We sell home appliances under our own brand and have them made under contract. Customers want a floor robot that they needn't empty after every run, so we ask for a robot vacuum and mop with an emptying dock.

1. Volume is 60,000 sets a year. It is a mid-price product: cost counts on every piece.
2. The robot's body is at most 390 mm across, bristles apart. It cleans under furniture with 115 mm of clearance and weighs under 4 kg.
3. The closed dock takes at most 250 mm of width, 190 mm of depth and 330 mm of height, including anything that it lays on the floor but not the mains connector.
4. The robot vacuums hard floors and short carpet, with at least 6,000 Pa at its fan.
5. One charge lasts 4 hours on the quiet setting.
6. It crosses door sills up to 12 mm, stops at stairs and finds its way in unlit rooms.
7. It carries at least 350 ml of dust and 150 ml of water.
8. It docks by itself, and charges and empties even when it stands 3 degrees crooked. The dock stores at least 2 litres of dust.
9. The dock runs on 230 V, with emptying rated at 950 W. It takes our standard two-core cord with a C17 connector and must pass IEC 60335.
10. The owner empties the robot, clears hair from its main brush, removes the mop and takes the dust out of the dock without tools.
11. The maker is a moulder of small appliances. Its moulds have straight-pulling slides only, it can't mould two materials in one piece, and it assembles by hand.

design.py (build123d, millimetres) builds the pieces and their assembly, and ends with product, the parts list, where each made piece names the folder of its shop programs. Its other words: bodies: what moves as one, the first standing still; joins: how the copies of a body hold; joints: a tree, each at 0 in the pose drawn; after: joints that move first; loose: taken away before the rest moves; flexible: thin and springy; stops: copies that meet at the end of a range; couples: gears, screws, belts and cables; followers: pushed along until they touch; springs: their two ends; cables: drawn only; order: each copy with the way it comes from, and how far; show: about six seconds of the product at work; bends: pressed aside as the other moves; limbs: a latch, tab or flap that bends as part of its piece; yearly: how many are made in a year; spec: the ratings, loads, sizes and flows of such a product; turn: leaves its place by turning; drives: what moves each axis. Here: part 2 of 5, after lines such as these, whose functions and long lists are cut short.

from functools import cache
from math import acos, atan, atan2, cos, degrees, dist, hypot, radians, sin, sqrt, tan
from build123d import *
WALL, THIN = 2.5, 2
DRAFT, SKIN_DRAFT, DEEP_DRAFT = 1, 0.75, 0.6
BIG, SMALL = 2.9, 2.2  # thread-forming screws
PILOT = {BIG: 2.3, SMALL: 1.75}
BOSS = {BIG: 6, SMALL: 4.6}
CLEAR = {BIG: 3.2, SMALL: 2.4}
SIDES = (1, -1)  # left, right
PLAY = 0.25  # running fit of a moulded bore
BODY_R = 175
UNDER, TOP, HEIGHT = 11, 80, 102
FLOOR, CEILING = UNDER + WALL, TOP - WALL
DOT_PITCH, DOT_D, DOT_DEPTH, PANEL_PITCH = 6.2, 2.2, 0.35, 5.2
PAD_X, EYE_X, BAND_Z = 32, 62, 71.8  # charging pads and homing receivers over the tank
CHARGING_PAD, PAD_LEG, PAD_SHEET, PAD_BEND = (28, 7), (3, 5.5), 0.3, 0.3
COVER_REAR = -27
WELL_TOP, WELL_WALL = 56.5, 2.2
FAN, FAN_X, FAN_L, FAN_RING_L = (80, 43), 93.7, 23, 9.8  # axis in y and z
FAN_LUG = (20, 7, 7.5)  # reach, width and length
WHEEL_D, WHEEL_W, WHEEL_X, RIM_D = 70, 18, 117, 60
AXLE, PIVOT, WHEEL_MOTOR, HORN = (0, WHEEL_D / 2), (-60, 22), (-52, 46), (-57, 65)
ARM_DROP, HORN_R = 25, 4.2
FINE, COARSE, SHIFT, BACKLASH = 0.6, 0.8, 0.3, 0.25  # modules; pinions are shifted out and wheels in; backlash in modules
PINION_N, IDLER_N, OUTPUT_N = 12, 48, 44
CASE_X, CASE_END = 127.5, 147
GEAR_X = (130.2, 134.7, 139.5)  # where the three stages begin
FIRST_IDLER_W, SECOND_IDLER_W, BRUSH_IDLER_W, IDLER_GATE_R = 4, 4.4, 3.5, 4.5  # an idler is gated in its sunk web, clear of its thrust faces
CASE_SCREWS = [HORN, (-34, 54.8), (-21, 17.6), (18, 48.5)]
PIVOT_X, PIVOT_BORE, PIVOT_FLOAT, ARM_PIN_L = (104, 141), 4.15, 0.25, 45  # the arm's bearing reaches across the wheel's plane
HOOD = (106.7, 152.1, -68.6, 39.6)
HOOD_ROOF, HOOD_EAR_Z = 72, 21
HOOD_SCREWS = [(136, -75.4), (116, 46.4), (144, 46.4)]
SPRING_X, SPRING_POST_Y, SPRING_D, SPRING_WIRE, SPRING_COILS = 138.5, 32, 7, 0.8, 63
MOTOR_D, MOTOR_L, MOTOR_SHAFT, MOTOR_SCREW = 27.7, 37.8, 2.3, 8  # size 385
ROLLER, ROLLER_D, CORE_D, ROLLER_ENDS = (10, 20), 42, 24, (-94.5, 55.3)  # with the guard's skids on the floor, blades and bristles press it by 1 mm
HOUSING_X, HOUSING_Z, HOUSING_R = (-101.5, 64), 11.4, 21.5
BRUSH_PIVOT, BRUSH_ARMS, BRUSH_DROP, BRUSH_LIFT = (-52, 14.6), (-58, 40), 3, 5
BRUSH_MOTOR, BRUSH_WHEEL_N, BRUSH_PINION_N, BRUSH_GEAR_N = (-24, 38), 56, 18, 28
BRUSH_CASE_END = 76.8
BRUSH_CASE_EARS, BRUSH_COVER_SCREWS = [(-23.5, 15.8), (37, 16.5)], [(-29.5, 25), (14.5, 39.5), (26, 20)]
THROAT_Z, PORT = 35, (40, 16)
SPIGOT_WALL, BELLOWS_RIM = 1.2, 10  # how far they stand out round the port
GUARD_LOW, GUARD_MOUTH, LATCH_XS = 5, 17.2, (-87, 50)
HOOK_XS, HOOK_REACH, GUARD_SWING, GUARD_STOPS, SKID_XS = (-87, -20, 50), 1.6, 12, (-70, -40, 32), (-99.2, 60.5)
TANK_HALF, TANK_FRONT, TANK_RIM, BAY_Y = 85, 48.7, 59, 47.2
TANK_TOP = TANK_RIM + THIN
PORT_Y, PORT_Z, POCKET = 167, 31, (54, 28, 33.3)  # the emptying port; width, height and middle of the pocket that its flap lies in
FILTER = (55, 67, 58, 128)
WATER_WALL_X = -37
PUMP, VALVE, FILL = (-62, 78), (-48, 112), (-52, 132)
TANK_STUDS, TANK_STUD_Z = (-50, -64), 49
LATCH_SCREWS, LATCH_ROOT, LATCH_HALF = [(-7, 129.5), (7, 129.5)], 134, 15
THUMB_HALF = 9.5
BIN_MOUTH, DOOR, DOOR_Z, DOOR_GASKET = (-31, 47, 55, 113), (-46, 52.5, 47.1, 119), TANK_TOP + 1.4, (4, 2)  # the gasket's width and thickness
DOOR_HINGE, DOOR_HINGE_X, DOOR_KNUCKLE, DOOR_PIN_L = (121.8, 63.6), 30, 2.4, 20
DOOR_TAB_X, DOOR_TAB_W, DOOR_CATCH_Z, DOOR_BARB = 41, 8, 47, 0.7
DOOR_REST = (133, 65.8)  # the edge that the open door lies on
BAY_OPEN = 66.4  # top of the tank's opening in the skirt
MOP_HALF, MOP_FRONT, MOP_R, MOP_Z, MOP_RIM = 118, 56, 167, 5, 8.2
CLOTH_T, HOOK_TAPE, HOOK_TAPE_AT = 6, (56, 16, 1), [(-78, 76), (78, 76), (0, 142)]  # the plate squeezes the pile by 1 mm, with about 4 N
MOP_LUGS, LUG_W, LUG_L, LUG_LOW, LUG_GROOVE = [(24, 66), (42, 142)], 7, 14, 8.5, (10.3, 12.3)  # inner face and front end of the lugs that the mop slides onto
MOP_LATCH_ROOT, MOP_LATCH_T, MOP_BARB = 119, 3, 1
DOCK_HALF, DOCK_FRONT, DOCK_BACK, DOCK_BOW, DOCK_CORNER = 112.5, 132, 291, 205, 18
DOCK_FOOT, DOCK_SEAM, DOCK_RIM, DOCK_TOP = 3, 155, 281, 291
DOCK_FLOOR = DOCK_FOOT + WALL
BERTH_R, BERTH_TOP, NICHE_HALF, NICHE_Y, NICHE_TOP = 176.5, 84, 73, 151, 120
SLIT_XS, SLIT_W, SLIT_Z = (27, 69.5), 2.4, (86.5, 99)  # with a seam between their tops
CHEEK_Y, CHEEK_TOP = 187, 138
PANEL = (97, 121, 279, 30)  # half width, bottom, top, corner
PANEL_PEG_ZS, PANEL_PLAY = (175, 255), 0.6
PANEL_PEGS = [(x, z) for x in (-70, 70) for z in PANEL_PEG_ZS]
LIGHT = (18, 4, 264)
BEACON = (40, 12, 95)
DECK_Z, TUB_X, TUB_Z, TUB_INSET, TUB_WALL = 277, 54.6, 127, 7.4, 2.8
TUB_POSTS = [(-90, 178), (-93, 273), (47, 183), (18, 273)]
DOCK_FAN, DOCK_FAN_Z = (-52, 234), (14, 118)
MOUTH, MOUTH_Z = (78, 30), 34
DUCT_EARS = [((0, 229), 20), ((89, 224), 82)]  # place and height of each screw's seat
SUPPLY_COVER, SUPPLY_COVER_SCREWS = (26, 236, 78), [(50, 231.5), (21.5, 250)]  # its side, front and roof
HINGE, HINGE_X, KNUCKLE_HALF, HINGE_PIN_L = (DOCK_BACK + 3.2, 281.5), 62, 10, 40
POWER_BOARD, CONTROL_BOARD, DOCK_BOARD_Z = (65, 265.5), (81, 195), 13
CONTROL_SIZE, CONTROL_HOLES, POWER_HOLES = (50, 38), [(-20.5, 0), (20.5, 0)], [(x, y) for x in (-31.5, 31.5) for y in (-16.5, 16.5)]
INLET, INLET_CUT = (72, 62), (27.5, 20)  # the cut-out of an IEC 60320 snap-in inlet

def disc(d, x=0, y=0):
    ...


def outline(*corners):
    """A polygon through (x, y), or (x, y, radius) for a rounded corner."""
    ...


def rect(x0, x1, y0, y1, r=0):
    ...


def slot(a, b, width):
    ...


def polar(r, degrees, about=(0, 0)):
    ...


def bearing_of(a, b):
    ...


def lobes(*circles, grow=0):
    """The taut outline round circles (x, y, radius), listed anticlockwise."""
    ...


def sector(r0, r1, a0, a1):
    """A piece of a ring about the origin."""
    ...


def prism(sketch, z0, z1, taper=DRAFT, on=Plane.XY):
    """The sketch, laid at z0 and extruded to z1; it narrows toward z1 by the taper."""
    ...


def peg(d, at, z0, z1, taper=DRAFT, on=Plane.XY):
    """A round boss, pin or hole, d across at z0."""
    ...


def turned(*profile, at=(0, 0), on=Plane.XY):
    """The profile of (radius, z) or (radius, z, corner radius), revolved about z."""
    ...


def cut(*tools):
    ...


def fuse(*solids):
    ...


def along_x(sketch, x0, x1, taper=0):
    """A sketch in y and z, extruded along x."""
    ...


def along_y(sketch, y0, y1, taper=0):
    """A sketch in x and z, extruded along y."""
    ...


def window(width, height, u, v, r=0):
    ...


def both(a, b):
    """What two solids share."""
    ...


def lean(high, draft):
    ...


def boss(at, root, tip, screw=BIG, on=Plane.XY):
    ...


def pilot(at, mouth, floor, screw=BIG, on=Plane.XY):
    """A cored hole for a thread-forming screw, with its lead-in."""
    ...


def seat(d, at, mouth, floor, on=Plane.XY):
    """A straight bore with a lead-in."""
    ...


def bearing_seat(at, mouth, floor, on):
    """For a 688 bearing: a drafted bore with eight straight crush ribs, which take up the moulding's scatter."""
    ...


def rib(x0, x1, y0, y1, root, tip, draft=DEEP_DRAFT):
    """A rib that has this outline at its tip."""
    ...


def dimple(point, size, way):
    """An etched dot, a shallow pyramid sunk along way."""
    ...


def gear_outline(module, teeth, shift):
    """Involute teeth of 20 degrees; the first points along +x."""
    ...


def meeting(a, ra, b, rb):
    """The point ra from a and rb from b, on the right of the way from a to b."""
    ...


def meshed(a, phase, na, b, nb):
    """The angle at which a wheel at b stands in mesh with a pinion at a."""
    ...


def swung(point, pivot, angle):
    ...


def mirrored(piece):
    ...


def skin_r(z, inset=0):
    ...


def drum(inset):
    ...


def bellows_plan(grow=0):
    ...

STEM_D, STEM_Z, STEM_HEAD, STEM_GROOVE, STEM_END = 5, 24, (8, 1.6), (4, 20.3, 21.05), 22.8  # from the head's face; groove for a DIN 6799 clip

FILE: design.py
@cache
def make_caster_stem():
    (head, high), (groove, low, top), r = STEM_HEAD, STEM_GROOVE, STEM_D / 2
    with BuildPart() as p:
        add(turned((0, -high), (head / 2, -high, 0.4), (head / 2, 0), (r, 0), (r, low), (groove / 2, low), (groove / 2, top), (r, top),
                   (r, STEM_END - 0.3), (r - 0.3, STEM_END), (0, STEM_END)))
    return p.part


TUFT_ROOT, BRUSH_ARM_END, BRUSH_ARM_Z = 11, 19, (3, 6.3)  # the rigid arms stay inside the bumper


@cache
def make_side_brush():
    low, top = BRUSH_ARM_Z
    with BuildPart() as p:
        add(turned((0, low), (10.5, low), (10.4, top + 1.5), (7.5, UNDER - 0.6), (0, UNDER - 0.6)))
        fuse(*(prism(outline((8, -3.2), (BRUSH_ARM_END, -2.5), (BRUSH_ARM_END, 2.5), (8, 3.2)), low, top).moved(Rot(0, 0, a)) for a in (0, 120, 240)))
        cut(*(prism(rect(TUFT_ROOT, BRUSH_ARM_END + 1, -1.27, 1.27), low, low + 2, 0).moved(Rot(0, 0, a)) for a in (0, 120, 240)))
        cut(peg(5, (0, 0), low, low + 2, 0), peg(2.2, (0, 0), low, UNDER, 0), prism(window(5.1, 5.1, 0, 0), UNDER, 7, DEEP_DRAFT))
        cut(turned((5.2, low), (8.8, low), (8.7, top + 0.6), (6.6, UNDER - 2.4), (5.3, UNDER - 2.4)))
    return p.part


@cache
def make_fan_ring():
    """Holds an end of the fan; its thin lip, pressed back by a fifth, seals the inlet to the tank, and its lug keys it to the cradle."""
    with BuildPart() as p:
        add(turned((12.65, 0), (16, 0), (16, 8.2), (14.4, 8.2), (14.3, 5.4), (13.2, 5.4), (13.1, FAN_RING_L), (12.4, FAN_RING_L), (12.2, 5.4),
                   (11.5, 5.4), (11.5, 4), (12.65, 4)))
        fuse(prism(rect(15, FAN_LUG[0], -FAN_LUG[1] / 2, FAN_LUG[1] / 2), 0, FAN_LUG[2]))
    return p.part


@cache
def make_charging_pad():
    """Its back lies on y = 0; two legs take the lead behind the skirt."""
    (width, height), (leg, length), reach = CHARGING_PAD, PAD_LEG, PAD_BEND + PAD_SHEET
    knee = width / 2 - reach
    with BuildPart() as p:
        add(along_y(window(2 * knee, height, 0, 0, 0.8), -PAD_SHEET, 0))
        for s in SIDES:
            fuse(prism(sector(PAD_BEND, reach, *sorted((-90, -90 + s * 90))).moved(Pos(s * knee, PAD_BEND)), -leg / 2, leg / 2, 0))
            fuse(prism(rect(s * (knee + PAD_BEND), s * width / 2, PAD_BEND, length), -leg / 2, leg / 2, 0))
    return p.part


STUD = (7, 1.4, 2.95, 5)  # head and its height, shank and its length


@cache
def make_stud():
    head, high, d, length = STUD
    with BuildPart() as p:
        add(turned((0, -length), (d / 2 - 0.33, -length), (d / 2, 0.5 - length), (d / 2, 0), (head / 2, 0), (head / 2, high, 0.5), (0, high)))
    return p.part


# Wheel modules: the gear case is the suspension arm. The left one is drawn, the right one is its mirror image.
FINE_REACH, COARSE_REACH = FINE * (PINION_N + IDLER_N) / 2, COARSE * (PINION_N + OUTPUT_N) / 2
IDLER_2 = polar(COARSE_REACH, 172, AXLE)
IDLER_1 = meeting(WHEEL_MOTOR, FINE_REACH, IDLER_2, FINE_REACH)
IDLER_1_PHASE = meshed(WHEEL_MOTOR, 0, PINION_N, IDLER_1, IDLER_N)
IDLER_2_PHASE = meshed(IDLER_1, IDLER_1_PHASE, PINION_N, IDLER_2, IDLER_N)
OUTPUT_PHASE = meshed(IDLER_2, IDLER_2_PHASE, PINION_N, AXLE, OUTPUT_N)
WHEEL_MOTOR_PHASE = bearing_of(WHEEL_MOTOR, IDLER_1) + 90
WHEEL_RATIO = (IDLER_N / PINION_N) ** 2 * OUTPUT_N / PINION_N
HORN_DROPPED = swung(HORN, PIVOT, -ARM_DROP)
PIN_SEAT, PIN_X, BRUSH_PIN_X = 1.98, CASE_X + 1, HOUSING_X[1] + 1  # the idlers' pins are carried at both ends, and lie captive between two blind holes
SHAFT_END = 114  # the output gear's shaft, inside the wheel


def case_plan(grow=0):
    return lobes((*WHEEL_MOTOR, 11.2), (*IDLER_1, 15.8), (*AXLE, 19.2), grow=grow)


def horn_plan():
    return lobes((*WHEEL_MOTOR, 9), (*HORN, HORN_R))


def motor_screws(at, phase):
    return [polar(s * MOTOR_SCREW, phase, at) for s in SIDES]


def motor_seat(at, phase, x):
    return [along_x(disc(10.1, *at), x, x + THIN), *(along_x(disc(2.8, *hole), x, x + THIN) for hole in motor_screws(at, phase))]


def flats(d, across):
    with BuildSketch() as s:
        Circle(d / 2)
        Rectangle(across, d, mode=Mode.INTERSECT)
    return s.sketch


def pivot_core():
    """A straight pin, drawn before the mould opens."""
    return seat(PIVOT_BORE, PIVOT, *PIVOT_X[::-1], Plane.YZ).fuse(peg(PIVOT_BORE + 0.6, PIVOT, PIVOT_X[1], CASE_END + 5, 0, Plane.YZ)).solid()


@cache
def make_left_gear_case(cored=True):
    inside, on = CASE_X + THIN, Plane.YZ
    with BuildPart() as p:
        add(along_x(case_plan(1.8), CASE_END, CASE_X, -DEEP_DRAFT))
        fuse(along_x(horn_plan(), CASE_X, inside), along_x(lobes((*PIVOT, 4.7), (*IDLER_1, 8)), CASE_X, inside, DRAFT))
        fuse(*(peg(8.6, PIVOT, end, CASE_X + 1, -DEEP_DRAFT, on) for end in PIVOT_X))
        fuse(along_x(slot(PIVOT, polar(8, bearing_of(PIVOT, IDLER_1), PIVOT), 3), PIVOT_X[1] - 1, CASE_X + 1, -DEEP_DRAFT))
        fuse(along_x(slot(HORN, polar(10, -42, HORN), 1.6), CASE_X + 1, SPRING_X - SPRING_D / 2 - 0.5, DRAFT))  # props the spring's post, whose far end the cover carries
        cut(along_x(case_plan(), CASE_END, inside, DEEP_DRAFT))
        fuse(*(boss(at, CASE_X, CASE_END, SMALL, on) for at in CASE_SCREWS), peg(19.6, AXLE, GEAR_X[1] - 0.5, CASE_X + 1, -DRAFT, on))
        fuse(peg(6, IDLER_1, CASE_X + 1, GEAR_X[0] - 0.1, 0, on), peg(4.6, IDLER_2, GEAR_X[1] - 0.1, CASE_X + 1, -DEEP_DRAFT, on))
        cut(*(pilot(at, CASE_END, inside + 2, SMALL, on) for at in CASE_SCREWS), peg(PIN_SEAT, IDLER_1, GEAR_X[0], PIN_X, 0, on), peg(PIN_SEAT, IDLER_2, PIN_X, GEAR_X[1], 0, on))
        cut(bearing_seat(AXLE, CASE_X, CASE_X + 5, on), peg(13.8, AXLE, CASE_X, GEAR_X[1], DRAFT, on))
        cut(*motor_seat(WHEEL_MOTOR, WHEEL_MOTOR_PHASE, CASE_X))
        if cored:
            cut(pivot_core())
    return p.part


@cache
def make_left_case_cover():
    outside, on = CASE_END + THIN, Plane.YZ
    with BuildPart() as p:
        add(along_x(case_plan(1.8), CASE_END, outside))
        fuse(along_x(horn_plan(), CASE_END, outside), along_x(disc(6, *CASE_SCREWS[3]), CASE_END, outside))
        fuse(peg(4.8, IDLER_1, GEAR_X[2], CASE_END + 1, -DRAFT, on), peg(5, IDLER_2, CASE_END - 0.4, outside, 0, on), peg(10, AXLE, CASE_END - 0.4, outside, 0, on))
        fuse(along_x(sector(9.6, 11.05, 90, 215).moved(Pos(*WHEEL_MOTOR)), CASE_END - 1.2, outside))  # locates in the case
        fuse(*(peg(6, at, outside, outside + 0.7, DRAFT, on) for at in (IDLER_1, IDLER_2)))
        cut(*(peg(CLEAR[SMALL], at, CASE_END, outside, 0, on) for at in CASE_SCREWS), peg(2.05, IDLER_1, PIN_X + 20.3, GEAR_X[2], -DEEP_DRAFT, on), seat(2.1, IDLER_2, CASE_END - 0.4, PIN_X + 20.3, on))
        cut(seat(6 + PLAY, AXLE, CASE_END - 0.4, outside, on))
    return p.part


@cache
def make_left_wheel_hood():
    x0, x1, y0, y1 = HOOD
    def plan(grow):
        return outline((x0 - grow, y0 - grow, 1.5 + grow), (x1 + grow, y0 - grow, 5 + grow), (x1 + grow, y1 + grow, 2 + grow), (x0 - grow, y1 + grow, 1.5 + grow))
    with BuildPart() as p:
        add(prism(plan(THIN), FLOOR, HOOD_ROOF + THIN, DEEP_DRAFT))
        fuse(*(peg(10.4, at, FLOOR, HOOD_EAR_Z + THIN) for at in HOOD_SCREWS))
        cut(prism(plan(0), FLOOR, HOOD_ROOF, DEEP_DRAFT), *(peg(6.5, at, FLOOR, HOOD_EAR_Z) for at in HOOD_SCREWS), *(peg(CLEAR[BIG], at, FLOOR, 30, 0) for at in HOOD_SCREWS))
        cut(prism(rect(x0 - 5, x0 + 1.4, y0 + 1.6, -26.5), FLOOR, WHEEL_MOTOR[1] + MOTOR_D / 2 + 1.2, DEEP_DRAFT))  # the motor passes here
        x = CASE_X + THIN / 2  # the horn meets these two stops
        fuse(prism(rect(x - 1.5, x + 1.5, y0 - 1, HORN[0] - HORN_R), HORN[1], HOOD_ROOF + 1, -DEEP_DRAFT))
        fuse(prism(rect(x - 1.5, x + 1.5, HORN_DROPPED[0] + HORN_R, HORN_DROPPED[0] + 14), HORN_DROPPED[1], HOOD_ROOF + 1, -DEEP_DRAFT))
        fuse(peg(7.2, (SPRING_X, SPRING_POST_Y), HOOD_ROOF - 3, HOOD_ROOF + 1, -DRAFT))  # stays the tip of the spring's post
        cut(seat(4.3, (SPRING_X, SPRING_POST_Y), HOOD_ROOF - 3, HOOD_ROOF))
    return p.part


@cache
def make_right_gear_case(cored=True):
    return mirrored(make_left_gear_case(cored))


@cache
def make_right_case_cover():
    return mirrored(make_left_case_cover())


@cache
def make_right_wheel_hood():
    return mirrored(make_left_wheel_hood())


def web(inner, outer, z0, z1):
    """The ring that is cored out of a wheel."""
    return turned((inner, z0), (outer, z0), (outer - 0.1, z1), (inner + 0.1, z1))


@cache
def make_motor_pinion():
    with BuildPart() as p:
        add(prism(gear_outline(FINE, PINION_N, SHIFT), 0, 6, 0))
        cut(seat(MOTOR_SHAFT - 0.06, (0, 0), 0, 6))  # the shaft's knurl cuts into it
    return p.part


def cluster(wheel_n, wheel_w, module, pinion_n, pinion_shift, length):
    """A wheel of the fine module with a pinion on it, to run on a 2 mm pin."""
    with BuildPart() as p:
        add(prism(gear_outline(FINE, wheel_n, -SHIFT), 0, wheel_w, 0))
        fuse(prism(gear_outline(module, pinion_n, pinion_shift), wheel_w, length, 0))
        cut(web(3, FINE * (wheel_n / 2 - 4.5), 0, wheel_w - THIN), seat(2.2, (0, 0), 0, length))
    return p.part


@cache
def make_first_idler():
    return cluster(IDLER_N, FIRST_IDLER_W, FINE, PINION_N, SHIFT, GEAR_X[2] - 0.3 - GEAR_X[0])


@cache
def make_second_idler():
    return cluster(IDLER_N, SECOND_IDLER_W, COARSE, PINION_N, SHIFT, CASE_END - 0.7 - GEAR_X[1])


@cache
def make_output_gear():
    """With its shaft; z runs as the robot's x, from the gear's inner face."""
    wide, bearing, end = CASE_END - 0.7 - GEAR_X[2], CASE_X - GEAR_X[2], SHAFT_END - GEAR_X[2]
    with BuildPart() as p:
        add(prism(gear_outline(COARSE, OUTPUT_N, -SHIFT), 0, wide, 0))
        cut(web(4.5, 13.6, wide, 2.4))
        fuse(peg(10.3, (0, 0), 0, bearing + 5), peg(8.08, (0, 0), 0, bearing, 0), prism(flats(7.9, 6.2), bearing, end, DEEP_DRAFT), peg(6, (0, 0), 0, wide + 2.6, 0))
        cut(peg(3.6, (0, 0), wide + 2.6, end + 11, DEEP_DRAFT), pilot((0, 0), end, end + 11))
    return p.part


RIM_KEYS = range(0, 360, 60)


@cache
def make_wheel():
    """About the tyre's middle; the hub points outward to the bearing."""
    half, r, hub, floor = WHEEL_W / 2, RIM_D / 2, CASE_X - WHEEL_X, SHAFT_END - WHEEL_X
    with BuildPart() as p:
        add(turned((0, floor - THIN), (5.4, floor - THIN), (7, -half + 0.5), (r + 1.5, -half + 0.5), (r + 1.5, -half + THIN), (r, -half + THIN), (r - 0.2, half - 0.5), (r - 2.1, half - 0.5),
                   (r - 2.3, -half + 2.5), (8.4, -half + 2.5), (6, floor), (5.8, hub - 1), (5.1, hub - 1), (5.1, hub), (0, hub)))
        fuse(*(rib(5, r - 1, -0.6, 0.6, -half + 1.5, half - 3).moved(Rot(0, 0, a)) for a in RIM_KEYS))
        fuse(*(rib(r - 1, r + 0.9, -1.2, 1.2, -half + 1, half - 2.5).moved(Rot(0, 0, a + 30)) for a in RIM_KEYS))
        cut(prism(flats(8, 6.3), hub, floor, DEEP_DRAFT), peg(CLEAR[BIG], (0, 0), -half, floor, 0), turned((0, floor - THIN), (5.4, floor - THIN), (7, -half + 0.5), (0, -half + 0.5)))
    return p.part


@cache
def make_tyre():
    """Its bore is under size: it is stretched over the rim and its keys."""
    half, r, inner = WHEEL_W / 2, WHEEL_D / 2, RIM_D / 2
    with BuildPart() as p:
        add(turned((inner + 1.65, -half), (r - 0.9, -half), (r - 0.15, -half + 1), (r, 0), (r - 0.15, half - 1), (r - 0.9, half), (inner - 0.9, half), (inner - 0.7, -half + THIN), (inner + 1.55, -half + THIN)))
        cut(*(prism(rect(r - 1.8, r + 2, -1.9, 1.9), 0, s * (half + 1), -DRAFT).moved(Rot(0, 0, a + 9 * (s > 0))) for a in range(0, 360, 18) for s in SIDES))  # two staggered rows of blocks
        cut(*(rib(inner - 2, inner + 1, -1.25, 1.25, -half + 1, half - 2.4).moved(Rot(0, 0, a + 30)) for a in RIM_KEYS))
    return p.part


SPRING_FROM = polar(BOSS[SMALL] / 2 + 0.1, 0, HORN)
SPRING_L = SPRING_POST_Y - 2.2 - SPRING_FROM[0]


@cache
def make_wheel_spring():
    with BuildPart() as p:
        Cylinder(SPRING_D / 2, SPRING_L, align=(Align.CENTER, Align.CENTER, Align.MIN))
        Hole(SPRING_D / 2 - SPRING_WIRE)
    return p.part


# Brush module
BRUSH_IDLER = meeting(ROLLER, COARSE * (BRUSH_PINION_N + BRUSH_GEAR_N) / 2, BRUSH_MOTOR, FINE * (PINION_N + BRUSH_WHEEL_N) / 2)
BRUSH_IDLER_PHASE = meshed(BRUSH_MOTOR, 0, PINION_N, BRUSH_IDLER, BRUSH_WHEEL_N)
BRUSH_GEAR_PHASE = meshed(BRUSH_IDLER, BRUSH_IDLER_PHASE, BRUSH_PINION_N, ROLLER, BRUSH_GEAR_N)
BRUSH_MOTOR_PHASE = bearing_of(BRUSH_MOTOR, BRUSH_IDLER) + 90
BRUSH_RATIO = BRUSH_WHEEL_N / PINION_N * BRUSH_GEAR_N / BRUSH_PINION_N
BRUSH_CASE_X = HOUSING_X[1] + 0.05
BRUSH_GEAR_X = BRUSH_CASE_X + 2.5
THROAT_TOP, SPIGOT_Y = 48.5, (33.9, 38.4)
LIFT_STOP = (ROLLER[0] + 18, WELL_TOP)
FLANGE_Y = (ROLLER[0] - HOUSING_R - 5, ROLLER[0] + HOUSING_R + 5)


def chamber(grow):
    y, r = ROLLER[0], HOUSING_R + grow
    section = outline((y - r - 0.3, HOUSING_Z), (y + r + 0.3, HOUSING_Z), (y + r - 0.2, ROLLER[1] + r, r - 1), (y - r + 0.2, ROLLER[1] + r, r - 1))
    ends = prism(rect(HOUSING_X[0] + THIN - grow, HOUSING_X[1] - THIN + grow, -40, 60), HOUSING_Z, 60, DEEP_DRAFT)
    throat = prism(rect(-PORT[0] / 2 - 4 - grow, PORT[0] / 2 + 4 + grow, y - 1 - grow, y + r + 0.3), HOUSING_Z, THROAT_TOP - THIN + grow)
    return both(along_x(section, -110, 70), ends), throat


def brush_housing_cores():
    pins = [along_x(disc(2.97, *BRUSH_PIVOT), x - s * 4, s * 107) for x, s in zip(BRUSH_ARMS, (-1, 1))]
    screws = [turned((0, 70), (PILOT[BIG] / 2, 70), (PILOT[BIG] / 2, HOUSING_X[1] - 9), (0, HOUSING_X[1] - 9), at=at, on=Plane.YZ) for at in BRUSH_CASE_EARS]
    half = PORT[0] / 2 + 4
    spigot = [along_y(bellows_plan(), ROLLER[0] + HOUSING_R - 2, 50), along_y(rect(-half, half, HOUSING_Z + THIN, 47) - bellows_plan(SPIGOT_WALL), SPIGOT_Y[0], 50),
              along_y(rect(-half, half, HOUSING_Z - 2, 20), FLANGE_Y[1], 50)]
    return {"-X": pins[:1], "+X": pins[1:] + screws, "+Y": spigot}


@cache
def make_brush_housing(cored=True):
    right, left = HOUSING_X
    stop, rest = swung(LIFT_STOP, BRUSH_PIVOT, -BRUSH_LIFT), swung((COVER_REAR, UNDER), BRUSH_PIVOT, BRUSH_DROP)[1]
    with BuildPart() as p:
        fuse(*chamber(THIN), prism(rect(right, left, *FLANGE_Y), HOUSING_Z, HOUSING_Z + THIN, 0))
        for x in BRUSH_ARMS:
            y = BRUSH_PIVOT[0]
            relief = [(y + 6, HOUSING_Z), (y + 7, rest), (COVER_REAR + 3, rest), (COVER_REAR + 4, HOUSING_Z)]  # lets the module sink until it lies on the bottom cover
            arm = along_x(outline((y - 3.3, HOUSING_Z), *relief, (-11, HOUSING_Z), (-11, 21), (-20, 17.6), (y - 2, 17.6), (y - 3.2, 16.4)), x - 4, x + 4)
            fuse(both(arm, prism(rect(x - 1.9, x + 1.9, -60, 0), HOUSING_Z, 30)), prism(window(6.4, 6.2, x, y), HOUSING_Z, 17.4, DEEP_DRAFT))
        for y, z in BRUSH_CASE_EARS:
            fuse(prism(rect(left - 7.5, left, y - 2.8, y + 2.8), HOUSING_Z, z + 2.8, DEEP_DRAFT), prism(rect(left - 7.5, left, *sorted((y, ROLLER[0]))), HOUSING_Z, HOUSING_Z + THIN, 0))
        fuse(*(prism(rect(x - 1.5, x + 1.5, stop[0] - 3, stop[0]), THROAT_TOP - 1, stop[1], 0) for x in (-18, 18)))  # these meet the well's roof
        fuse(prism(rect(-PORT[0] / 2 - 2, PORT[0] / 2 + 2, SPIGOT_Y[0] - 1.5, SPIGOT_Y[1] + 0.3), HOUSING_Z, THROAT_Z + PORT[1] / 2 + 2, DEEP_DRAFT))  # the side core shapes the bellows' spigot from this
        cut(*chamber(0))
        cut(along_x(lobes((*ROLLER, 10), (ROLLER[0], 0, 10.4)), left - 4, left + 1), along_x(lobes((*ROLLER, 6.1), (ROLLER[0], 0, 6.5)), right - 1, right + 4))
        if cored:
            cut(*sum(brush_housing_cores().values(), []))
    return p.part


def brush_case_plan(grow=0):
    return lobes((*BRUSH_MOTOR, 11.2), (*ROLLER, 12.7), (*BRUSH_IDLER, 17.9), grow=grow) + disc(2 * (17.9 + grow), *BRUSH_IDLER)

@cache
def make_brush_gear_case():
    x, on = BRUSH_CASE_X, Plane.YZ
    with BuildPart() as p:
        add(along_x(brush_case_plan(1.7), BRUSH_CASE_END, x, -DEEP_DRAFT))
        fuse(*(along_x(lobes((*ear, 3.8), (*hub, 8)), x, x + THIN) for ear, hub in zip(BRUSH_CASE_EARS, (BRUSH_IDLER, ROLLER))))
        cut(along_x(brush_case_plan(), BRUSH_CASE_END, x + THIN, DEEP_DRAFT))
        fuse(*(boss(at, x, BRUSH_CASE_END, SMALL, on) for at in BRUSH_COVER_SCREWS), peg(19.7, ROLLER, x + 1, x - 4.6, DRAFT, on), peg(6, BRUSH_IDLER, x, BRUSH_GEAR_X - 0.1, 0, on))
        cut(*(pilot(at, BRUSH_CASE_END, x + THIN, SMALL, on) for at in BRUSH_COVER_SCREWS), peg(PIN_SEAT, BRUSH_IDLER, BRUSH_PIN_X, BRUSH_CASE_END, 0, on))
        cut(bearing_seat(ROLLER, x + THIN, x - 3, on), peg(13.6, ROLLER, x - 5, x, 0, on))
        cut(*(peg(CLEAR[BIG], at, x, x + THIN, 0, on) for at in BRUSH_CASE_EARS), *motor_seat(BRUSH_MOTOR, BRUSH_MOTOR_PHASE, x))
    return p.part


@cache
def make_brush_case_cover():
    x, on = BRUSH_CASE_END, Plane.YZ
    with BuildPart() as p:
        add(along_x(brush_case_plan(1.7), x, x + THIN))
        fuse(*(along_x(disc(6, *at), x, x + THIN) for at in BRUSH_COVER_SCREWS), peg(6, BRUSH_IDLER, x - 0.2, x + THIN + 1.3, 0, on))
        fuse(along_x(sector(9.6, 11.05, 100, 220).moved(Pos(*BRUSH_MOTOR)), x - 1.2, x + 1))  # locates in the case
        cut(*(peg(CLEAR[SMALL], at, x, x + THIN, 0, on) for at in BRUSH_COVER_SCREWS), seat(2.1, BRUSH_IDLER, x - 0.2, BRUSH_PIN_X + 14.3, on))
    return p.part


@cache
def make_brush_idler():
    return cluster(BRUSH_WHEEL_N, BRUSH_IDLER_W, COARSE, BRUSH_PINION_N, 0, BRUSH_CASE_END - 0.5 - BRUSH_GEAR_X)


DRIVE_SQUARE, SOCKET_LAND, ROLLER_TILT = 5.8, (-1.8, -4.6), 9  # the roller is tilted to come off its square


@cache
def make_brush_gear():
    """With the square that drives the roller."""
    with BuildPart() as p:
        add(prism(gear_outline(COARSE, BRUSH_GEAR_N, 0), 0, 5.8, 0))
        fuse(peg(10.3, (0, 0), 0, -0.5, 0), peg(8.08, (0, 0), 0, -5.5, 0), prism(window(DRIVE_SQUARE, DRIVE_SQUARE, 0, 0, 0.5), -5.5, -18, DEEP_DRAFT))
        cut(web(3.6, 8.2, 5.8, 2.2), peg(3.2, (0, 0), 5.8, -5, DRAFT), peg(1.8, (0, 0), 0, -15, DEEP_DRAFT))
    return p.part


ROLLER_L, CORE_BORE, ROW_ANGLES = ROLLER_ENDS[1] - ROLLER_ENDS[0], 9, range(0, 360, 60)
ROW_FOOT = [(8, -1.7), (9.8, -1.7), (9.8, -0.8), (CORE_D / 2 + 0.2, -0.8)]  # one side of the T that a row stands on


def row_section(*tip, play=0):
    side = [(x - play * (k < 1) + play * (0 < k < 3), y - play) for k, (x, y) in enumerate(ROW_FOOT)] + list(tip)
    return side + [(x, -y) for x, y in side[::-1]]


def core_section():
    with BuildSketch() as s:
        Circle(CORE_D / 2)
        Rectangle(CORE_BORE, CORE_BORE, mode=Mode.SUBTRACT)
        add([outline(*row_section(play=0.05)).moved(Rot(0, 0, a)) for a in ROW_ANGLES], mode=Mode.SUBTRACT)
    return s.sketch


BLADE_SECTION = row_section((ROLLER_D / 2, -0.45))


@cache
def make_roller_core():
    with BuildPart() as p:
        extrude(core_section(), ROLLER_L)
    return p.part


@cache
def make_roller_blade():
    with BuildPart() as p:
        add(prism(outline(*BLADE_SECTION), 0, ROLLER_L, 0))
    return p.part


def roller_end():
    """A hair guard with a square spigot, which is bonded into the core."""
    return [peg(28, (0, 0), 0, 1.8, 0), prism(window(CORE_BORE - 0.05, CORE_BORE - 0.05, 0, 0, 0.8), 0, -9, DEEP_DRAFT)]


@cache
def make_roller_socket():
    """Its square hole drives on a straight land, and flares at both ends to let the roller tilt."""
    mouth, inner = SOCKET_LAND
    with BuildPart() as p:
        fuse(*roller_end())
        land = window(DRIVE_SQUARE + PLAY, DRIVE_SQUARE + PLAY, 0, 0, 0.4)
        cut(prism(land, mouth, inner, 0), prism(land, mouth, 1.8, -ROLLER_TILT - 3), prism(land, inner, inner - 2.3, -ROLLER_TILT))
        cut(prism(window(DRIVE_SQUARE + 1, DRIVE_SQUARE + 1, 0, 0, 0.7), inner - 2.3, -9, 0))
    return p.part


@cache
def make_roller_journal():
    with BuildPart() as p:
        fuse(*roller_end(), peg(9, (0, 0), 0, 2.6, 0), peg(5, (0, 0), 0, 6.4, 0))
        cut(prism(window(DRIVE_SQUARE, DRIVE_SQUARE, 0, 0, 0.8), -9, 0.2), peg(2, (0, 0), 0, 5, 0))
    return p.part


@cache
def make_bearing_cap():
    with BuildPart() as p:
        add(turned((2.9, 0), (11, 0), (11, 1.6), (6, 1.6), (5.95, 4.1), ((5 + PLAY) / 2, 4.1), ((5 + PLAY) / 2, 0.3)))
    return p.part


@cache
def make_brush_guard():
    """Rides on the floor on two skids, behind a ramp. It is hooked over the housing's front flange and swung up: rigid hooks and stops take the knocks,
    and two catches on bars that twist keep it shut. Pulling their tabs down lets it go."""
    (right, left), (front, rear), top, y = HOUSING_X, FLANGE_Y, GUARD_LOW + THIN, ROLLER[0]
    nose, catch, foot = front - 2.2, HOUSING_Z + THIN + 0.05, y - GUARD_MOUTH - 2.8
    with BuildPart() as p:
        add(prism(rect(right, left, nose, rear - 2, 2), GUARD_LOW, HOUSING_Z))
        cut(along_x(outline((foot, GUARD_LOW), (nose, HOUSING_Z - 1.2), (nose, GUARD_LOW)), right - 1, left + 1))
        tray = along_x(outline((foot + 0.5, top), (rear, top), (rear, HOUSING_Z), (front + 3.3, HOUSING_Z), (front + 3.4, top + 2.2)), right, left)
        cut(both(tray, prism(rect(right + 2, left - 2, nose, rear - 4), HOUSING_Z, top)))
        cut(prism(rect(ROLLER_ENDS[0] - 2.5, ROLLER_ENDS[1] + 2.4, y - GUARD_MOUTH, y + GUARD_MOUTH, 2), GUARD_LOW, top, 0))
        fuse(rib(right + 0.2, right + 1.9, y - 5, y + 5, top + 1, ROLLER[1] - 6.05))  # carries the bearing cap
        cut(along_x(disc(20.2, *ROLLER), left - 4, left + 1))
        skid = along_x(outline((foot, GUARD_LOW), (y - 9, 0, 10), (y + 9, 0, 10), (y + 20, GUARD_LOW)), right, left)
        fuse(*(both(skid, rib(x - 1, x + 1, front, rear, GUARD_LOW, 0)) for x in SKID_XS))
        tip = front + HOOK_REACH
        hook = along_x(outline((nose + 0.2, top + 3.8), (front - 0.15, top + 3.8), (front - 0.1, catch), (tip, catch + lean(HOOK_REACH + 0.1, GUARD_SWING)), (tip, catch + THIN), (nose + 0.3, catch + THIN)), right, left)
        for x in HOOK_XS:
            cut(prism(rect(x - 5.2, x + 5.2, front - 0.3, tip + 0.2), HOUSING_Z, GUARD_LOW, -DRAFT))
            fuse(both(hook, prism(rect(x - 5, x + 5, -50, 0), top, 20)))
        stop = along_x(outline((rear - 3, GUARD_LOW), (rear + 2.4, GUARD_LOW), (rear + 2.2, catch), (rear + 0.6, catch), (rear + 0.1, HOUSING_Z), (rear - 3, HOUSING_Z)), right, left)
        fuse(*(both(stop, prism(rect(x - 1.2, x + 1.2, 0, 50), GUARD_LOW, 20)) for x in GUARD_STOPS))
        latch = outline(*((rear + v, z) for v, z in ((0.15, top), (1.65, top), (1.4, catch + 2.6), (0.5, catch + 2.6), (-0.8, catch + 0.4), (-0.8, catch), (0.05, catch))))
        for x in LATCH_XS:
            fuse(both(along_x(latch, x - 6, x + 6), prism(rect(x - 5, x + 5, 0, 60), top, 20)))
            fuse(*(prism(rect(x + s * 10, x + s * 12, rear - 3.6, rear + 1.65), GUARD_LOW, top, 0) for s in SIDES))
            fuse(prism(rect(x - 11, x + 11, rear + 0.15, rear + 1.65), GUARD_LOW, top, 0))
            fuse(prism(outline((x - 4.5, rear + 1), (x + 4.5, rear + 1), (x + 4.5, rear + 7, 2), (x - 4.5, rear + 7, 2)), GUARD_LOW, top, 0))
    return p.part


LIP_SECTION = [(0, 0), (4.6, 0), (4.6, -1), (1.4, -1), (-2, -4.4), (-2.7, -4)]  # y and z from the guard's rear edge


@cache
def make_guard_lip():
    with BuildPart() as p:
        add(prism(outline(*LIP_SECTION), 0, ROLLER_L, 0))
    return p.part


BELLOWS_LIP, BELLOWS_PRESS = TANK_FRONT + 2, 1.2  # the lip gives more than twice what the tank's place may stray
BELLOWS_WALL, BELLOWS_FOLD_Y = 0.7, (36, 44.5)  # the brush module's own weight works the fold


@cache
def make_bellows():
    """A thin boot of TPE, 20 Shore A. Its cuff is stretched over the housing's spigot, its fold lets the housing float, its rim sits in the chassis, and its lip seals on the tank.
    Cuff and rim are bonded with cyanoacrylate on primer."""
    cuff, rim, (start, end), (front, back), wall = SPIGOT_WALL - 0.35, BELLOWS_RIM - 0.03, SPIGOT_Y, BELLOWS_FOLD_Y, BELLOWS_WALL
    outside = [(2.2, start + 0.1), (2.2, back), (3.2, back), (5.1, front), (7.1, front), (rim - 0.7, back), (rim, back), (rim, BAY_Y), (rim + 2, BELLOWS_LIP)]  # outward from the port, and y
    inside = [(rim + 0.7, BELLOWS_LIP), (rim - 1.2, BAY_Y), (rim - 1.2, back + wall), (6.6, front + wall), (5.6, front + wall), (3.7, back + wall), (2.2 - wall, back + wall), (2.2 - wall, end + 0.6)]
    section = outline((cuff, start + 0.1), *outside, *inside, (cuff, end))
    with BuildPart() as p:
        sweep(section.face().moved(Pos(PORT[0] / 2, 0, THROAT_Z)), path=(Plane.XZ * bellows_plan()).wire())
        cut(prism(rect(-50, 50, TANK_FRONT + BELLOWS_PRESS, 60), TANK_RIM, UNDER, SKIN_DRAFT))  # the lip follows the tank's draft
    return p.part


# The combined tank and the mop
def tank_plan(inset=0):
    with BuildSketch() as s:
        add(rect(inset - TANK_HALF, TANK_HALF - inset, TANK_FRONT + inset, 200))
        Circle(skin_r(TANK_RIM) - inset, mode=Mode.INTERSECT)
        fillet(s.vertices(), 5 - inset)
    return s.sketch


def pocket_plan():
    return window(*POCKET[:2], 0, POCKET[2], 3)


def port_housing():
    """The bulge inside the tank that the pocket lies in."""
    return prism(rect(-POCKET[0] / 2 - 2.6, POCKET[0] / 2 + 2.6, PORT_Y - THIN, 200), 0, POCKET[2] + POCKET[1] / 2 + THIN, SKIN_DRAFT)


def bin_mouth(grow=0):
    x0, x1, y0, y1 = BIN_MOUTH
    return rect(x0 - grow, x1 + grow, y0 - grow, y1 + grow, 4 + grow)


def tank_front(z):
    return TANK_FRONT + lean(TANK_RIM - z, SKIN_DRAFT)


def filter_plan(grow=0):
    return rect(FILTER[0] - grow, FILTER[1] + grow, FILTER[2] - grow, FILTER[3] + grow, 1 + grow)


FLAP_T, FLAP_PEGS = 3, [(s * 14, PORT[1] / 2 + 5) for s in SIDES]
FLAP_PLACES = [Location(Plane((0, tank_front(THROAT_Z) + THIN, THROAT_Z), x_dir=(-1, 0, 0), z_dir=(0, 1, lean(1, SKIN_DRAFT)))),
               Location(Plane((0, PORT_Y + lean(PORT_Z, SKIN_DRAFT), PORT_Z), x_dir=(-1, 0, 0), z_dir=(0, 1, -lean(1, SKIN_DRAFT))))]
TANK_FLOOR = FLOOR + THIN
TANK_STUD_SEAT = round(tank_front(TANK_STUD_Z - 4) + 0.5, 1)


def tank_cores():
    def port(z):
        return [window(*PORT, 0, z, 3), *(disc(3, x, z + up) for x, up in FLAP_PEGS)]
    studs = [turned((0, -53), (1.5, -53), (1.5, -TANK_STUD_SEAT), (3.65, -TANK_STUD_SEAT), (3.65, -43), (0, -43), at=(x, TANK_STUD_Z), on=Plane.XZ) for x in TANK_STUDS]
    catches = [along_y(rect(s * DOOR_TAB_X - DOOR_TAB_W / 2 - 0.3, s * DOOR_TAB_X + DOOR_TAB_W / 2 + 0.3, DOOR_CATCH_Z - 3, DOOR_CATCH_Z), tank_front(DOOR_CATCH_Z) + 0.8, 43) for s in SIDES]
    pocket = both(along_y(pocket_plan(), PORT_Y - 1, 180, -DRAFT), prism(rect(-50, 50, PORT_Y, 200), 0, TANK_RIM, SKIN_DRAFT))
    grooves = [along_y(rect(s * (x + LUG_W / 2), s * (x + LUG_W + 3), *LUG_GROOVE), y + THIN, 180, -DEEP_DRAFT * (y > 100)) for s in SIDES for x, y in MOP_LUGS]
    return {"-Y": [along_y(hole, 53, 43) for hole in port(THROAT_Z)] + studs + catches, "+Y": [along_y(hole, PORT_Y - 3, 180) for hole in port(PORT_Z)] + [pocket] + grooves,
            "+X": [along_x(disc(23, *FAN), TANK_HALF - 4, TANK_HALF + 5)]}


@cache
def make_tank(cored=True):
    root, rim = FLOOR + 1, TANK_RIM
    with BuildPart() as p:
        add(prism(tank_plan(), rim, FLOOR, SKIN_DRAFT))
        cut(prism(tank_plan(THIN), rim, TANK_FLOOR, SKIN_DRAFT).cut(port_housing()))
        cut(prism(rect(-POCKET[0] / 2, POCKET[0] / 2, PORT_Y + 0.2, 200) & disc(2 * (BODY_R - 3.2)), FLOOR, POCKET[2] - POCKET[1] / 2 - THIN))  # cored under the pocket
        within = prism(tank_plan(1), rim, root, SKIN_DRAFT)
        fuse(both(rib(WATER_WALL_X - 0.75, WATER_WALL_X + 0.75, 40, 180, root, rim), within))
        frame = [rib(FILTER[0] - 2, FILTER[0] - 0.5, 40, 180, root, rim), prism(filter_plan(2), rim, root, -DEEP_DRAFT)]
        fuse(both(frame[0], within), frame[1])
        cut(prism(filter_plan(0.5), rim, TANK_FLOOR, DEEP_DRAFT), prism(rect(FILTER[0] - 5, FILTER[1] + 5, FILTER[2] + 4, FILTER[3] - 4), rim, TANK_FLOOR + 4))
        fuse(*(rib(s * x, s * (x + LUG_W), y, y + LUG_L, root, LUG_LOW) for s in SIDES for x, y in MOP_LUGS), peg(10, VALVE, 21, root, -DRAFT))
        fuse(*(rib(PUMP[0] + s * 7.1, PUMP[0] + s * 8.5, PUMP[1] - 9, PUMP[1] + 9, root, 26) for s in SIDES))
        cut(seat(6.06, VALVE, 21, FLOOR))
        if cored:
            cut(*sum(tank_cores().values(), []))
    return p.part


def door_knuckle(x0, x1, *profile):
    """A lug round the door's pin; the profile is in y and z from the pin."""
    lug = along_x(outline(*((DOOR_HINGE[0] + y, DOOR_HINGE[1] + z) for y, z in profile)), min(x0, x1) - 1, max(x0, x1) + 1)
    return both(lug, prism(rect(x0, x1, 100, 140), TANK_RIM, BAY_OPEN, DEEP_DRAFT))


def door_pin_cores(d):
    return {way: [along_x(disc(d, *DOOR_HINGE), s * (DOOR_HINGE_X - DOOR_PIN_L / 2 - 1), s * (TANK_HALF + 5))] for way, s in (("+X", 1), ("-X", -1))}


def tank_lid_cores():
    return door_pin_cores(2 + PLAY)


@cache
def make_tank_lid(cored=True):
    r = DOOR_KNUCKLE
    with BuildPart() as p:
        add(prism(tank_plan(), TANK_RIM, TANK_TOP, 0))
        locating = prism(tank_plan(THIN + 0.15), TANK_RIM - 1.5, TANK_RIM + 1, 0).cut(prism(tank_plan(THIN + 1.4), TANK_RIM - 2, TANK_TOP, 0))
        fuse(*locating.cut(*(prism(rect(x - 1.2, x + 1.2, 40, 180), TANK_RIM - 2, TANK_TOP, 0) for x in (WATER_WALL_X, FILTER[0] - 1.25))).solids())
        fuse(*(boss(at, TANK_RIM + 1, TANK_RIM - 6.5, SMALL) for at in LATCH_SCREWS))
        for s in SIDES:  # the rim fills the skirt's opening over the lid
            fuse(prism(sector(skin_r(TANK_RIM, THIN), skin_r(TANK_RIM, 0.2), *sorted((90 - s * 6, 90 - s * 27))), TANK_TOP - 1, BAY_OPEN - 0.6))
            fuse(prism(window(1.6, 8, s * DOOR_HINGE_X, DOOR_REST[0] + 4), DOOR_REST[1], TANK_TOP - 1, -DRAFT))
            fuse(door_knuckle(s * DOOR_HINGE_X - 4.8, s * DOOR_HINGE_X + 4.8, (-r - 0.1, -3), (r + 0.1, -3), (r, 1), (1, r), (-1, r), (-r, 1)))
        cut(prism(filter_plan(0.5), TANK_RIM, TANK_TOP, 0), prism(bin_mouth(), TANK_RIM, TANK_TOP, 0), peg(12, FILL, TANK_RIM, TANK_TOP, 0))
        cut(*(pilot(at, TANK_TOP, TANK_RIM - 5, SMALL) for at in LATCH_SCREWS))
        if cored:
            cut(*sum(tank_lid_cores().values(), []))
    return p.part


def bin_door_cores():
    return door_pin_cores(1.97)


@cache
def make_bin_door(cored=True):
    """Opens the dust chamber for emptying and rinsing by hand. Two tabs catch in the tank's front wall; in the robot the chassis keeps them there."""
    top, r, wall, barb = DOOR_Z + THIN, DOOR_KNUCKLE, TANK_FRONT - 0.1, tank_front(DOOR_CATCH_Z) + DOOR_BARB
    tab = outline((DOOR[2], DOOR_Z), (DOOR[2] + 0.2, DOOR_CATCH_Z - 2.6), (wall - 0.3, DOOR_CATCH_Z - 2.6), (barb, DOOR_CATCH_Z - 0.5),
                  (barb, DOOR_CATCH_Z), (wall, DOOR_CATCH_Z), (wall - 0.2, top), (DOOR[2], top))
    with BuildPart() as p:
        add(prism(outline((DOOR[0], DOOR[2]), (DOOR[1], DOOR[2]), (DOOR[1], DOOR[3], 3), (DOOR[0], DOOR[3], 3)), DOOR_Z, top, 0))
        for s in SIDES:
            x = s * DOOR_TAB_X
            cut(prism(rect(x - DOOR_TAB_W / 2 - 0.2, x + DOOR_TAB_W / 2 + 0.2, wall - 0.2, wall + 1.2), DOOR_Z, top, 0))
            fuse(both(along_x(tab, x - 6, x + 6), prism(rect(x - DOOR_TAB_W / 2, x + DOOR_TAB_W / 2, 40, 60), top, 40, DEEP_DRAFT)))
            for k in SIDES:
                low = DOOR_Z - DOOR_HINGE[1]
                fuse(door_knuckle(*(s * DOOR_HINGE_X + k * reach for reach in (5, DOOR_PIN_L / 2)), (-6, low), (-2, low), (-1, -r + 0.1), (1, -r + 0.1), (r - 0.1, -1), (r - 0.15, 1), (1, r - 0.1), (-1, r - 0.1), (-6, low + THIN)))
        if cored:
            cut(*sum(bin_door_cores().values(), []))
    return p.part


@cache
def make_door_gasket():
    """The shut door squeezes it by 30 %."""
    with BuildPart() as p:
        add(prism(bin_mouth(0.5 + DOOR_GASKET[0]), 0, DOOR_GASKET[1], 0))
        cut(prism(bin_mouth(0.5), 0, DOOR_GASKET[1], 0))
    return p.part


@cache
def make_fill_plug():
    with BuildPart() as p:
        add(turned((0, 0), (4.6, 0), (4.6, -4), (5.6, -4), (6.25, -2.6), (6.25, 0), (8.5, 0), (8.5, 1.2), (0, 1.2)))
        fuse(prism(slot((0, 0), (0, -11), 8), 0, 1.2, 0))
        cut(peg(0.8, (0, 0), 0, 1.2, 0))  # lets air in as the pump draws
    return p.part


LATCH_KNEE = (LATCH_ROOT + 13.7, TANK_TOP + 6.4)


@cache
def make_tank_latch():
    """A springy arm with a thumb ridge, and two barbs that stand 1.4 deep behind the top shell's skirt."""
    z, arm, catch = TANK_TOP, LATCH_KNEE[1] - THIN, 170
    section = outline((LATCH_SCREWS[0][1] - 4, z), (LATCH_ROOT, z), (LATCH_ROOT + 14, arm), (180, arm), (180, arm + THIN), LATCH_KNEE,
                      (LATCH_ROOT - 0.3, z + THIN), (LATCH_SCREWS[0][1] - 3.95, z + THIN))
    barb = outline((catch - 6, arm + 1), (catch + 5, arm + 1), (catch + 5, 69.9), (catch, 69.9), (catch - 6, arm + THIN))
    with BuildPart() as p:
        add(both(both(along_x(section, -20, 20), prism(rect(-LATCH_HALF, LATCH_HALF, 100, 200), z, TOP)), drum(0)))
        for s in SIDES:
            fuse(both(both(along_x(barb, -20, 20), prism(rect(s * (THUMB_HALF + 1), s * (LATCH_HALF - 1), 100, 200), z, TOP)), drum(WALL + 0.15)))
        fuse(rib(1.5 - THUMB_HALF, THUMB_HALF - 1.5, 172, 173.4, arm + 1, arm + THIN + 1.2))
        cut(*(turned((0, z), (CLEAR[SMALL] / 2, z), (CLEAR[SMALL] / 2, z + THIN - 1.1), (SMALL + 0.1, z + THIN), (0, z + THIN), at=at) for at in LATCH_SCREWS))
    return p.part


@cache
def make_flap():
    """Lies on its port at z = 0, and hangs by two pegs whose heads are pulled through the wall. The air bends it open at its thin root; its panel is too thick to be sucked through the port."""
    stem = [(0, 0.5), (1.55, 0.5), (1.55, -THIN), (2.2, -THIN), (2.2, -THIN - 0.5), (1, -THIN - 2.2), (0, -THIN - 2.2)]
    with BuildPart() as p:
        add(prism(rect(-PORT[0] / 2 - 3, PORT[0] / 2 + 3, -PORT[1] / 2 - 3, PORT[1] / 2 + 7.6, 3), 0, 1, 0))
        fuse(prism(window(PORT[0] + 4, PORT[1] + 2.4, 0, -0.8, 2), 0.5, FLAP_T, 3), *(turned(*stem, at=at) for at in FLAP_PEGS))
    return p.part


def mop_plan(inset=0):
    with BuildSketch() as s:
        add(rect(inset - MOP_HALF, MOP_HALF - inset, MOP_FRONT + inset, 200))
        Circle(MOP_R - inset, mode=Mode.INTERSECT)
        fillet(s.vertices(), 10 - inset)
    return s.sketch


MOP_LATCH_X = MOP_LUGS[1][0] - 0.4 - MOP_LATCH_T / 2


@cache
def make_mop_plate():
    """Slides from behind onto the tank's four lugs, until two barbs spring out before the rear ones. Pinching the arms' ends lets it off, for dry work and for rugs."""
    top, (low, high), half, catch = MOP_Z + THIN, LUG_GROOVE, MOP_LATCH_T / 2, MOP_LUGS[1][1] - 0.25
    with BuildPart() as p:
        add(prism(mop_plan(), MOP_Z, MOP_RIM, 0))
        chamfer(p.edges().group_by(Axis.Z)[0], 2.4)  # rides over sills
        cut(prism(mop_plan(3), MOP_RIM, top, 0), *(prism(window(HOOK_TAPE[0] + 1, HOOK_TAPE[1] + 1, *at, 1), MOP_Z, MOP_Z + HOOK_TAPE[2] / 2, 0) for at in HOOK_TAPE_AT))
        fuse(prism(rect(-75, 75, VALVE[1] - 5.5, VALVE[1] + 5.5, 5), top - 1, MOP_RIM, 0))  # gutter under the valve
        cut(prism(rect(-73.5, 73.5, VALVE[1] - 4, VALVE[1] + 4, 3.5), top, MOP_RIM, 0), *(peg(2, (x, VALVE[1]), MOP_Z, top, 0) for x in range(-66, 67, 33)))
        for s in SIDES:
            fuse(rib(s * 99.3, s * 100.7, MOP_FRONT + 6, 124, top - 1, UNDER - 0.2))  # bears under the chassis
            for x, y in MOP_LUGS:
                tongue, post = x + LUG_W / 2 + PLAY, x + LUG_W + PLAY + 0.1
                cut(prism(rect(s * (tongue - 0.2), s * post, y + THIN - 0.2, y + LUG_L - 1.8), MOP_Z, MOP_RIM, 0))
                section = outline(*((s * u, z) for u, z in ((post, top - 0.5), (post + 2.2, top - 0.5), (post + THIN, high - 0.1), (tongue, high - 0.1), (tongue, low + 0.15), (post, low + 0.15))))
                fuse(both(along_y(section, y, y + LUG_L), prism(rect(-60, 60, y + THIN, y + LUG_L - 2), MOP_Z, FLOOR, DEEP_DRAFT)))
            x, tip = MOP_LATCH_X, sqrt(MOP_R ** 2 - MOP_LATCH_X ** 2) + 4
            cut(prism(rect(s * (x - half - 3.6), s * (x + half + MOP_BARB + 3.2), MOP_LATCH_ROOT, 180), MOP_Z, MOP_RIM, 0))
            arm = [(-half, MOP_LATCH_ROOT - 1.5), (half, MOP_LATCH_ROOT - 1.5), (half, catch - 5), (half + 0.4 + MOP_BARB, catch - 0.8), (half + 0.4 + MOP_BARB, catch), (half, catch), (half, tip), (-half, tip)]
            fuse(prism(outline(*((s * (x + u), v) for u, v in arm)), MOP_Z, high, DEEP_DRAFT))
    return p.part


@cache
def make_mop_cloth():
    """Microfibre, at its free thickness; its looped back sticks to the hook tape and peels off for washing."""
    with BuildPart() as p:
        add(prism(mop_plan(-1), 0, CLOTH_T, 0))
    return p.part


# The dock
def dock_plan(inset=0, right=None):
    """The outline at the seam, set in; right cuts it short."""
    with BuildSketch() as s:
        add(rect(inset - DOCK_HALF, DOCK_HALF - inset if right is None else right, 0, DOCK_BACK - inset))
        add(disc(2 * (DOCK_BOW - inset), 0, DOCK_FRONT + DOCK_BOW), mode=Mode.INTERSECT)
        fillet(s.vertices(), max(DOCK_CORNER - inset, 4))
    return s.sketch


def tub_plan(inset=0):
    return dock_plan(TUB_INSET + inset, TUB_X - inset)


def bow(inset):
    """The upper shell's bowed front, as a whole cone."""
    return peg(2 * (DOCK_BOW - inset + lean(DOCK_SEAM - 100, DEEP_DRAFT)), (0, DOCK_FRONT + DOCK_BOW), 100, DOCK_TOP, DEEP_DRAFT)


def bow_y(x, z, inset=0):
    return DOCK_FRONT + DOCK_BOW - sqrt((DOCK_BOW - inset - lean(z - DOCK_SEAM, DEEP_DRAFT)) ** 2 - x * x)


def berth(grow, top):
    return peg(2 * (BERTH_R + grow), (0, 0), 0, top, DEEP_DRAFT)


def niche(grow):
    return prism(rect(-NICHE_HALF - grow, NICHE_HALF + grow, 100, NICHE_Y + grow), 0, NICHE_TOP + grow, DEEP_DRAFT)


def mouth_plan(grow=0):
    return window(MOUTH[0] + 2 * grow, MOUTH[1] + 2 * grow, 0, MOUTH_Z, 4 + grow)


def beacon_plan(grow=0):
    return window(BEACON[0] + 2 * grow, BEACON[1] + 2 * grow, 0, BEACON[2], 2.5 + grow)


def light_plan(grow=0):
    reach = (LIGHT[0] - LIGHT[1]) / 2
    return slot((-reach, LIGHT[2]), (reach, LIGHT[2]), LIGHT[1] + 2 * grow)


POWER_SCREWS = [(POWER_BOARD[0] + x, POWER_BOARD[1] + y) for x, y in POWER_HOLES]
CONTROL_SCREWS = [(CONTROL_BOARD[0] + x, CONTROL_BOARD[1] + y) for x, y in CONTROL_HOLES]
SHELF, FOOT_LUG = BERTH_TOP + WALL, (21, 6)  # the beacons stand on the berth's roof; reach and width of the motor foot's lugs


def dock_base_cores():
    berth_holes = [mouth_plan(4), *(disc(5.1, s * PAD_X, BAND_Z) for s in SIDES)]
    niche_holes = [beacon_plan(), *(rect(s * x - SLIT_W / 2, s * x + SLIT_W / 2, SLIT_Z[0] + 0.5, SLIT_Z[1]) for s in SIDES for x in SLIT_XS)]
    seams = [along_y(rect(s * SLIT_XS[0], s * SLIT_XS[1], SLIT_Z[1] - 1, SLIT_Z[1]), NICHE_Y - 0.4, 125) for s in SIDES]
    vents = [window(2.4, 32, x, z) for x in range(-88, -14, 6) for z in (40, 78)]
    return {"-Y": [along_y(hole, 179.5, 125) for hole in berth_holes] + [along_y(hole, NICHE_Y + 3, 125) for hole in niche_holes] + seams,
            "+Y": [along_y(hole, DOCK_BACK - 5, DOCK_BACK + 5) for hole in (*vents, window(*INLET_CUT, *INLET))]}


@cache
def make_dock_base(cored=True):
    with BuildPart() as p:
        add(prism(dock_plan(), DOCK_SEAM, DOCK_FOOT, DEEP_DRAFT))
        cheeks = prism(rect(-150, 150, 100, CHEEK_Y), 0, CHEEK_TOP, DEEP_DRAFT).cut(prism(dock_plan(0.4), DOCK_SEAM, -1, DEEP_DRAFT))
        cut(cheeks, berth(0, BERTH_TOP), niche(0))
        cut(prism(dock_plan(WALL), DOCK_SEAM, DOCK_FLOOR, DEEP_DRAFT).cut(berth(WALL, BERTH_TOP + WALL), niche(WALL)))
        fuse(prism(dock_plan(1.4), DOCK_SEAM, DOCK_SEAM + 2.5, 0).cut(prism(dock_plan(WALL), DOCK_SEAM, DOCK_SEAM + 2.5, 0)))  # tongue
        columns = [(at, TUB_Z) for at in TUB_POSTS] + DUCT_EARS[1:]
        posts = [(at, DOCK_BOARD_Z) for at in POWER_SCREWS + CONTROL_SCREWS + SUPPLY_COVER_SCREWS] + DUCT_EARS[:1]
        fuse(*(peg(11.5, at, top - 9, DOCK_FOOT + 1, -DEEP_DRAFT) for at, top in columns), *(boss(at, top - 10, top) for at, top in columns))
        fuse(*(boss(at, DOCK_FOOT + 1, top) for at, top in posts), peg(38, DOCK_FAN, DOCK_FOOT + 1, 16))
        cut(*(peg(7.7, at, top - 11, DOCK_FOOT, -DEEP_DRAFT) for at, top in columns), *(pilot(at, top, top - 11) for at, top in columns))
        cut(*(pilot(at, top, DOCK_FLOOR - 0.5) for at, top in posts), peg(34, DOCK_FAN, 16, DOCK_FLOOR))
        cut(prism(window(2 * FOOT_LUG[0], FOOT_LUG[1], *DOCK_FAN), DOCK_FLOOR, 16, -DRAFT))  # keys the motor's foot
        if cored:
            cut(*sum(dock_base_cores().values(), []))
    return p.part


def dock_shell_cores():
    """Two slots set the panel's height and the light guide centres it; its lower pegs have room all round."""
    def plan(x, z):
        return slot((x - PANEL_PLAY, z), (x + PANEL_PLAY, z), 4) if z == PANEL_PEG_ZS[1] else disc(4 + 2 * PANEL_PLAY, x, z)
    holes = [along_y(plan(x, z), bow_y(abs(x) + 2, z, WALL) + 1, 125) for x, z in PANEL_PEGS]
    return {"-Y": holes + [along_y(light_plan(), DOCK_FRONT + 5, 125)]}


@cache
def make_dock_shell(cored=True):
    with BuildPart() as p:
        add(prism(dock_plan(), DOCK_SEAM, DOCK_RIM, DEEP_DRAFT))
        chamfer(p.edges().group_by(Axis.Z)[0], 0.3)
        cut(prism(dock_plan(WALL), DOCK_SEAM, DECK_Z - WALL, DEEP_DRAFT), prism(dock_plan(1.25), DOCK_SEAM, DOCK_SEAM + 2.7, 0))
        cut(prism(dock_plan(3.6), DOCK_RIM, DECK_Z), prism(dock_plan(7), DECK_Z - 5, DOCK_RIM, 0))  # the ledge for the tub's deck
        cut(*(prism(rect(s * HINGE_X - KNUCKLE_HALF - 0.3, s * HINGE_X + KNUCKLE_HALF + 0.3, DOCK_BACK - 6, DOCK_BACK + 5), DOCK_RIM, DECK_Z) for s in SIDES))
        if cored:
            cut(*dock_shell_cores()["-Y"])
    return p.part


@cache
def make_dock_panel():
    half, low, high, corner = PANEL
    middle, field = (low + high) / 2 - 4, []
    for x in (k * PANEL_PITCH for k in range(-15, 16)):
        for z in (middle + k * PANEL_PITCH for k in range(-12, 13)):
            out = (abs(x / 80) ** 4 + abs((z - middle) / 63) ** 4) ** (1 / 4)
            if out < 1:
                y = bow_y(x, z, -THIN)
                field.append(dimple((x, y, z), (0.7 if out < 0.7 else 0.5) * DOT_D, (-x, DOCK_FRONT + DOCK_BOW - y, 0)))
    with BuildPart() as p:
        add(both(along_y(rect(-half, half, low, high, corner), 120, 180), bow(-THIN)))
        cut(bow(0))
        fuse(*(along_y(disc(3.9, x, z), bow_y(x, z) - 0.9, bow_y(x, z) + 3.2, DRAFT) for x, z in PANEL_PEGS))
        cut(along_y(light_plan(), 120, 150), *field)
    return p.part


LIGHT_BACK = round(bow_y(LIGHT[0] / 2 + 1.5, LIGHT[2] + 3.5, WALL), 1)


@cache
def make_light_guide():
    with BuildPart() as p:
        add(along_y(light_plan(-0.03), LIGHT_BACK, bow_y(0, LIGHT[2], -THIN), DEEP_DRAFT))
        fuse(along_y(light_plan(1.5), LIGHT_BACK, LIGHT_BACK + 1.2))
    return p.part


@cache
def make_beacon_window():
    with BuildPart() as p:
        add(both(along_y(beacon_plan(-0.1), 140, 160), niche(WALL + 1.4)))
        fuse(both(along_y(beacon_plan(2), 140, 160), niche(WALL + 1.4)).cut(niche(WALL)))
        cut(niche(0), along_y(beacon_plan(-2), 140, 160).cut(niche(1.8)))
    return p.part
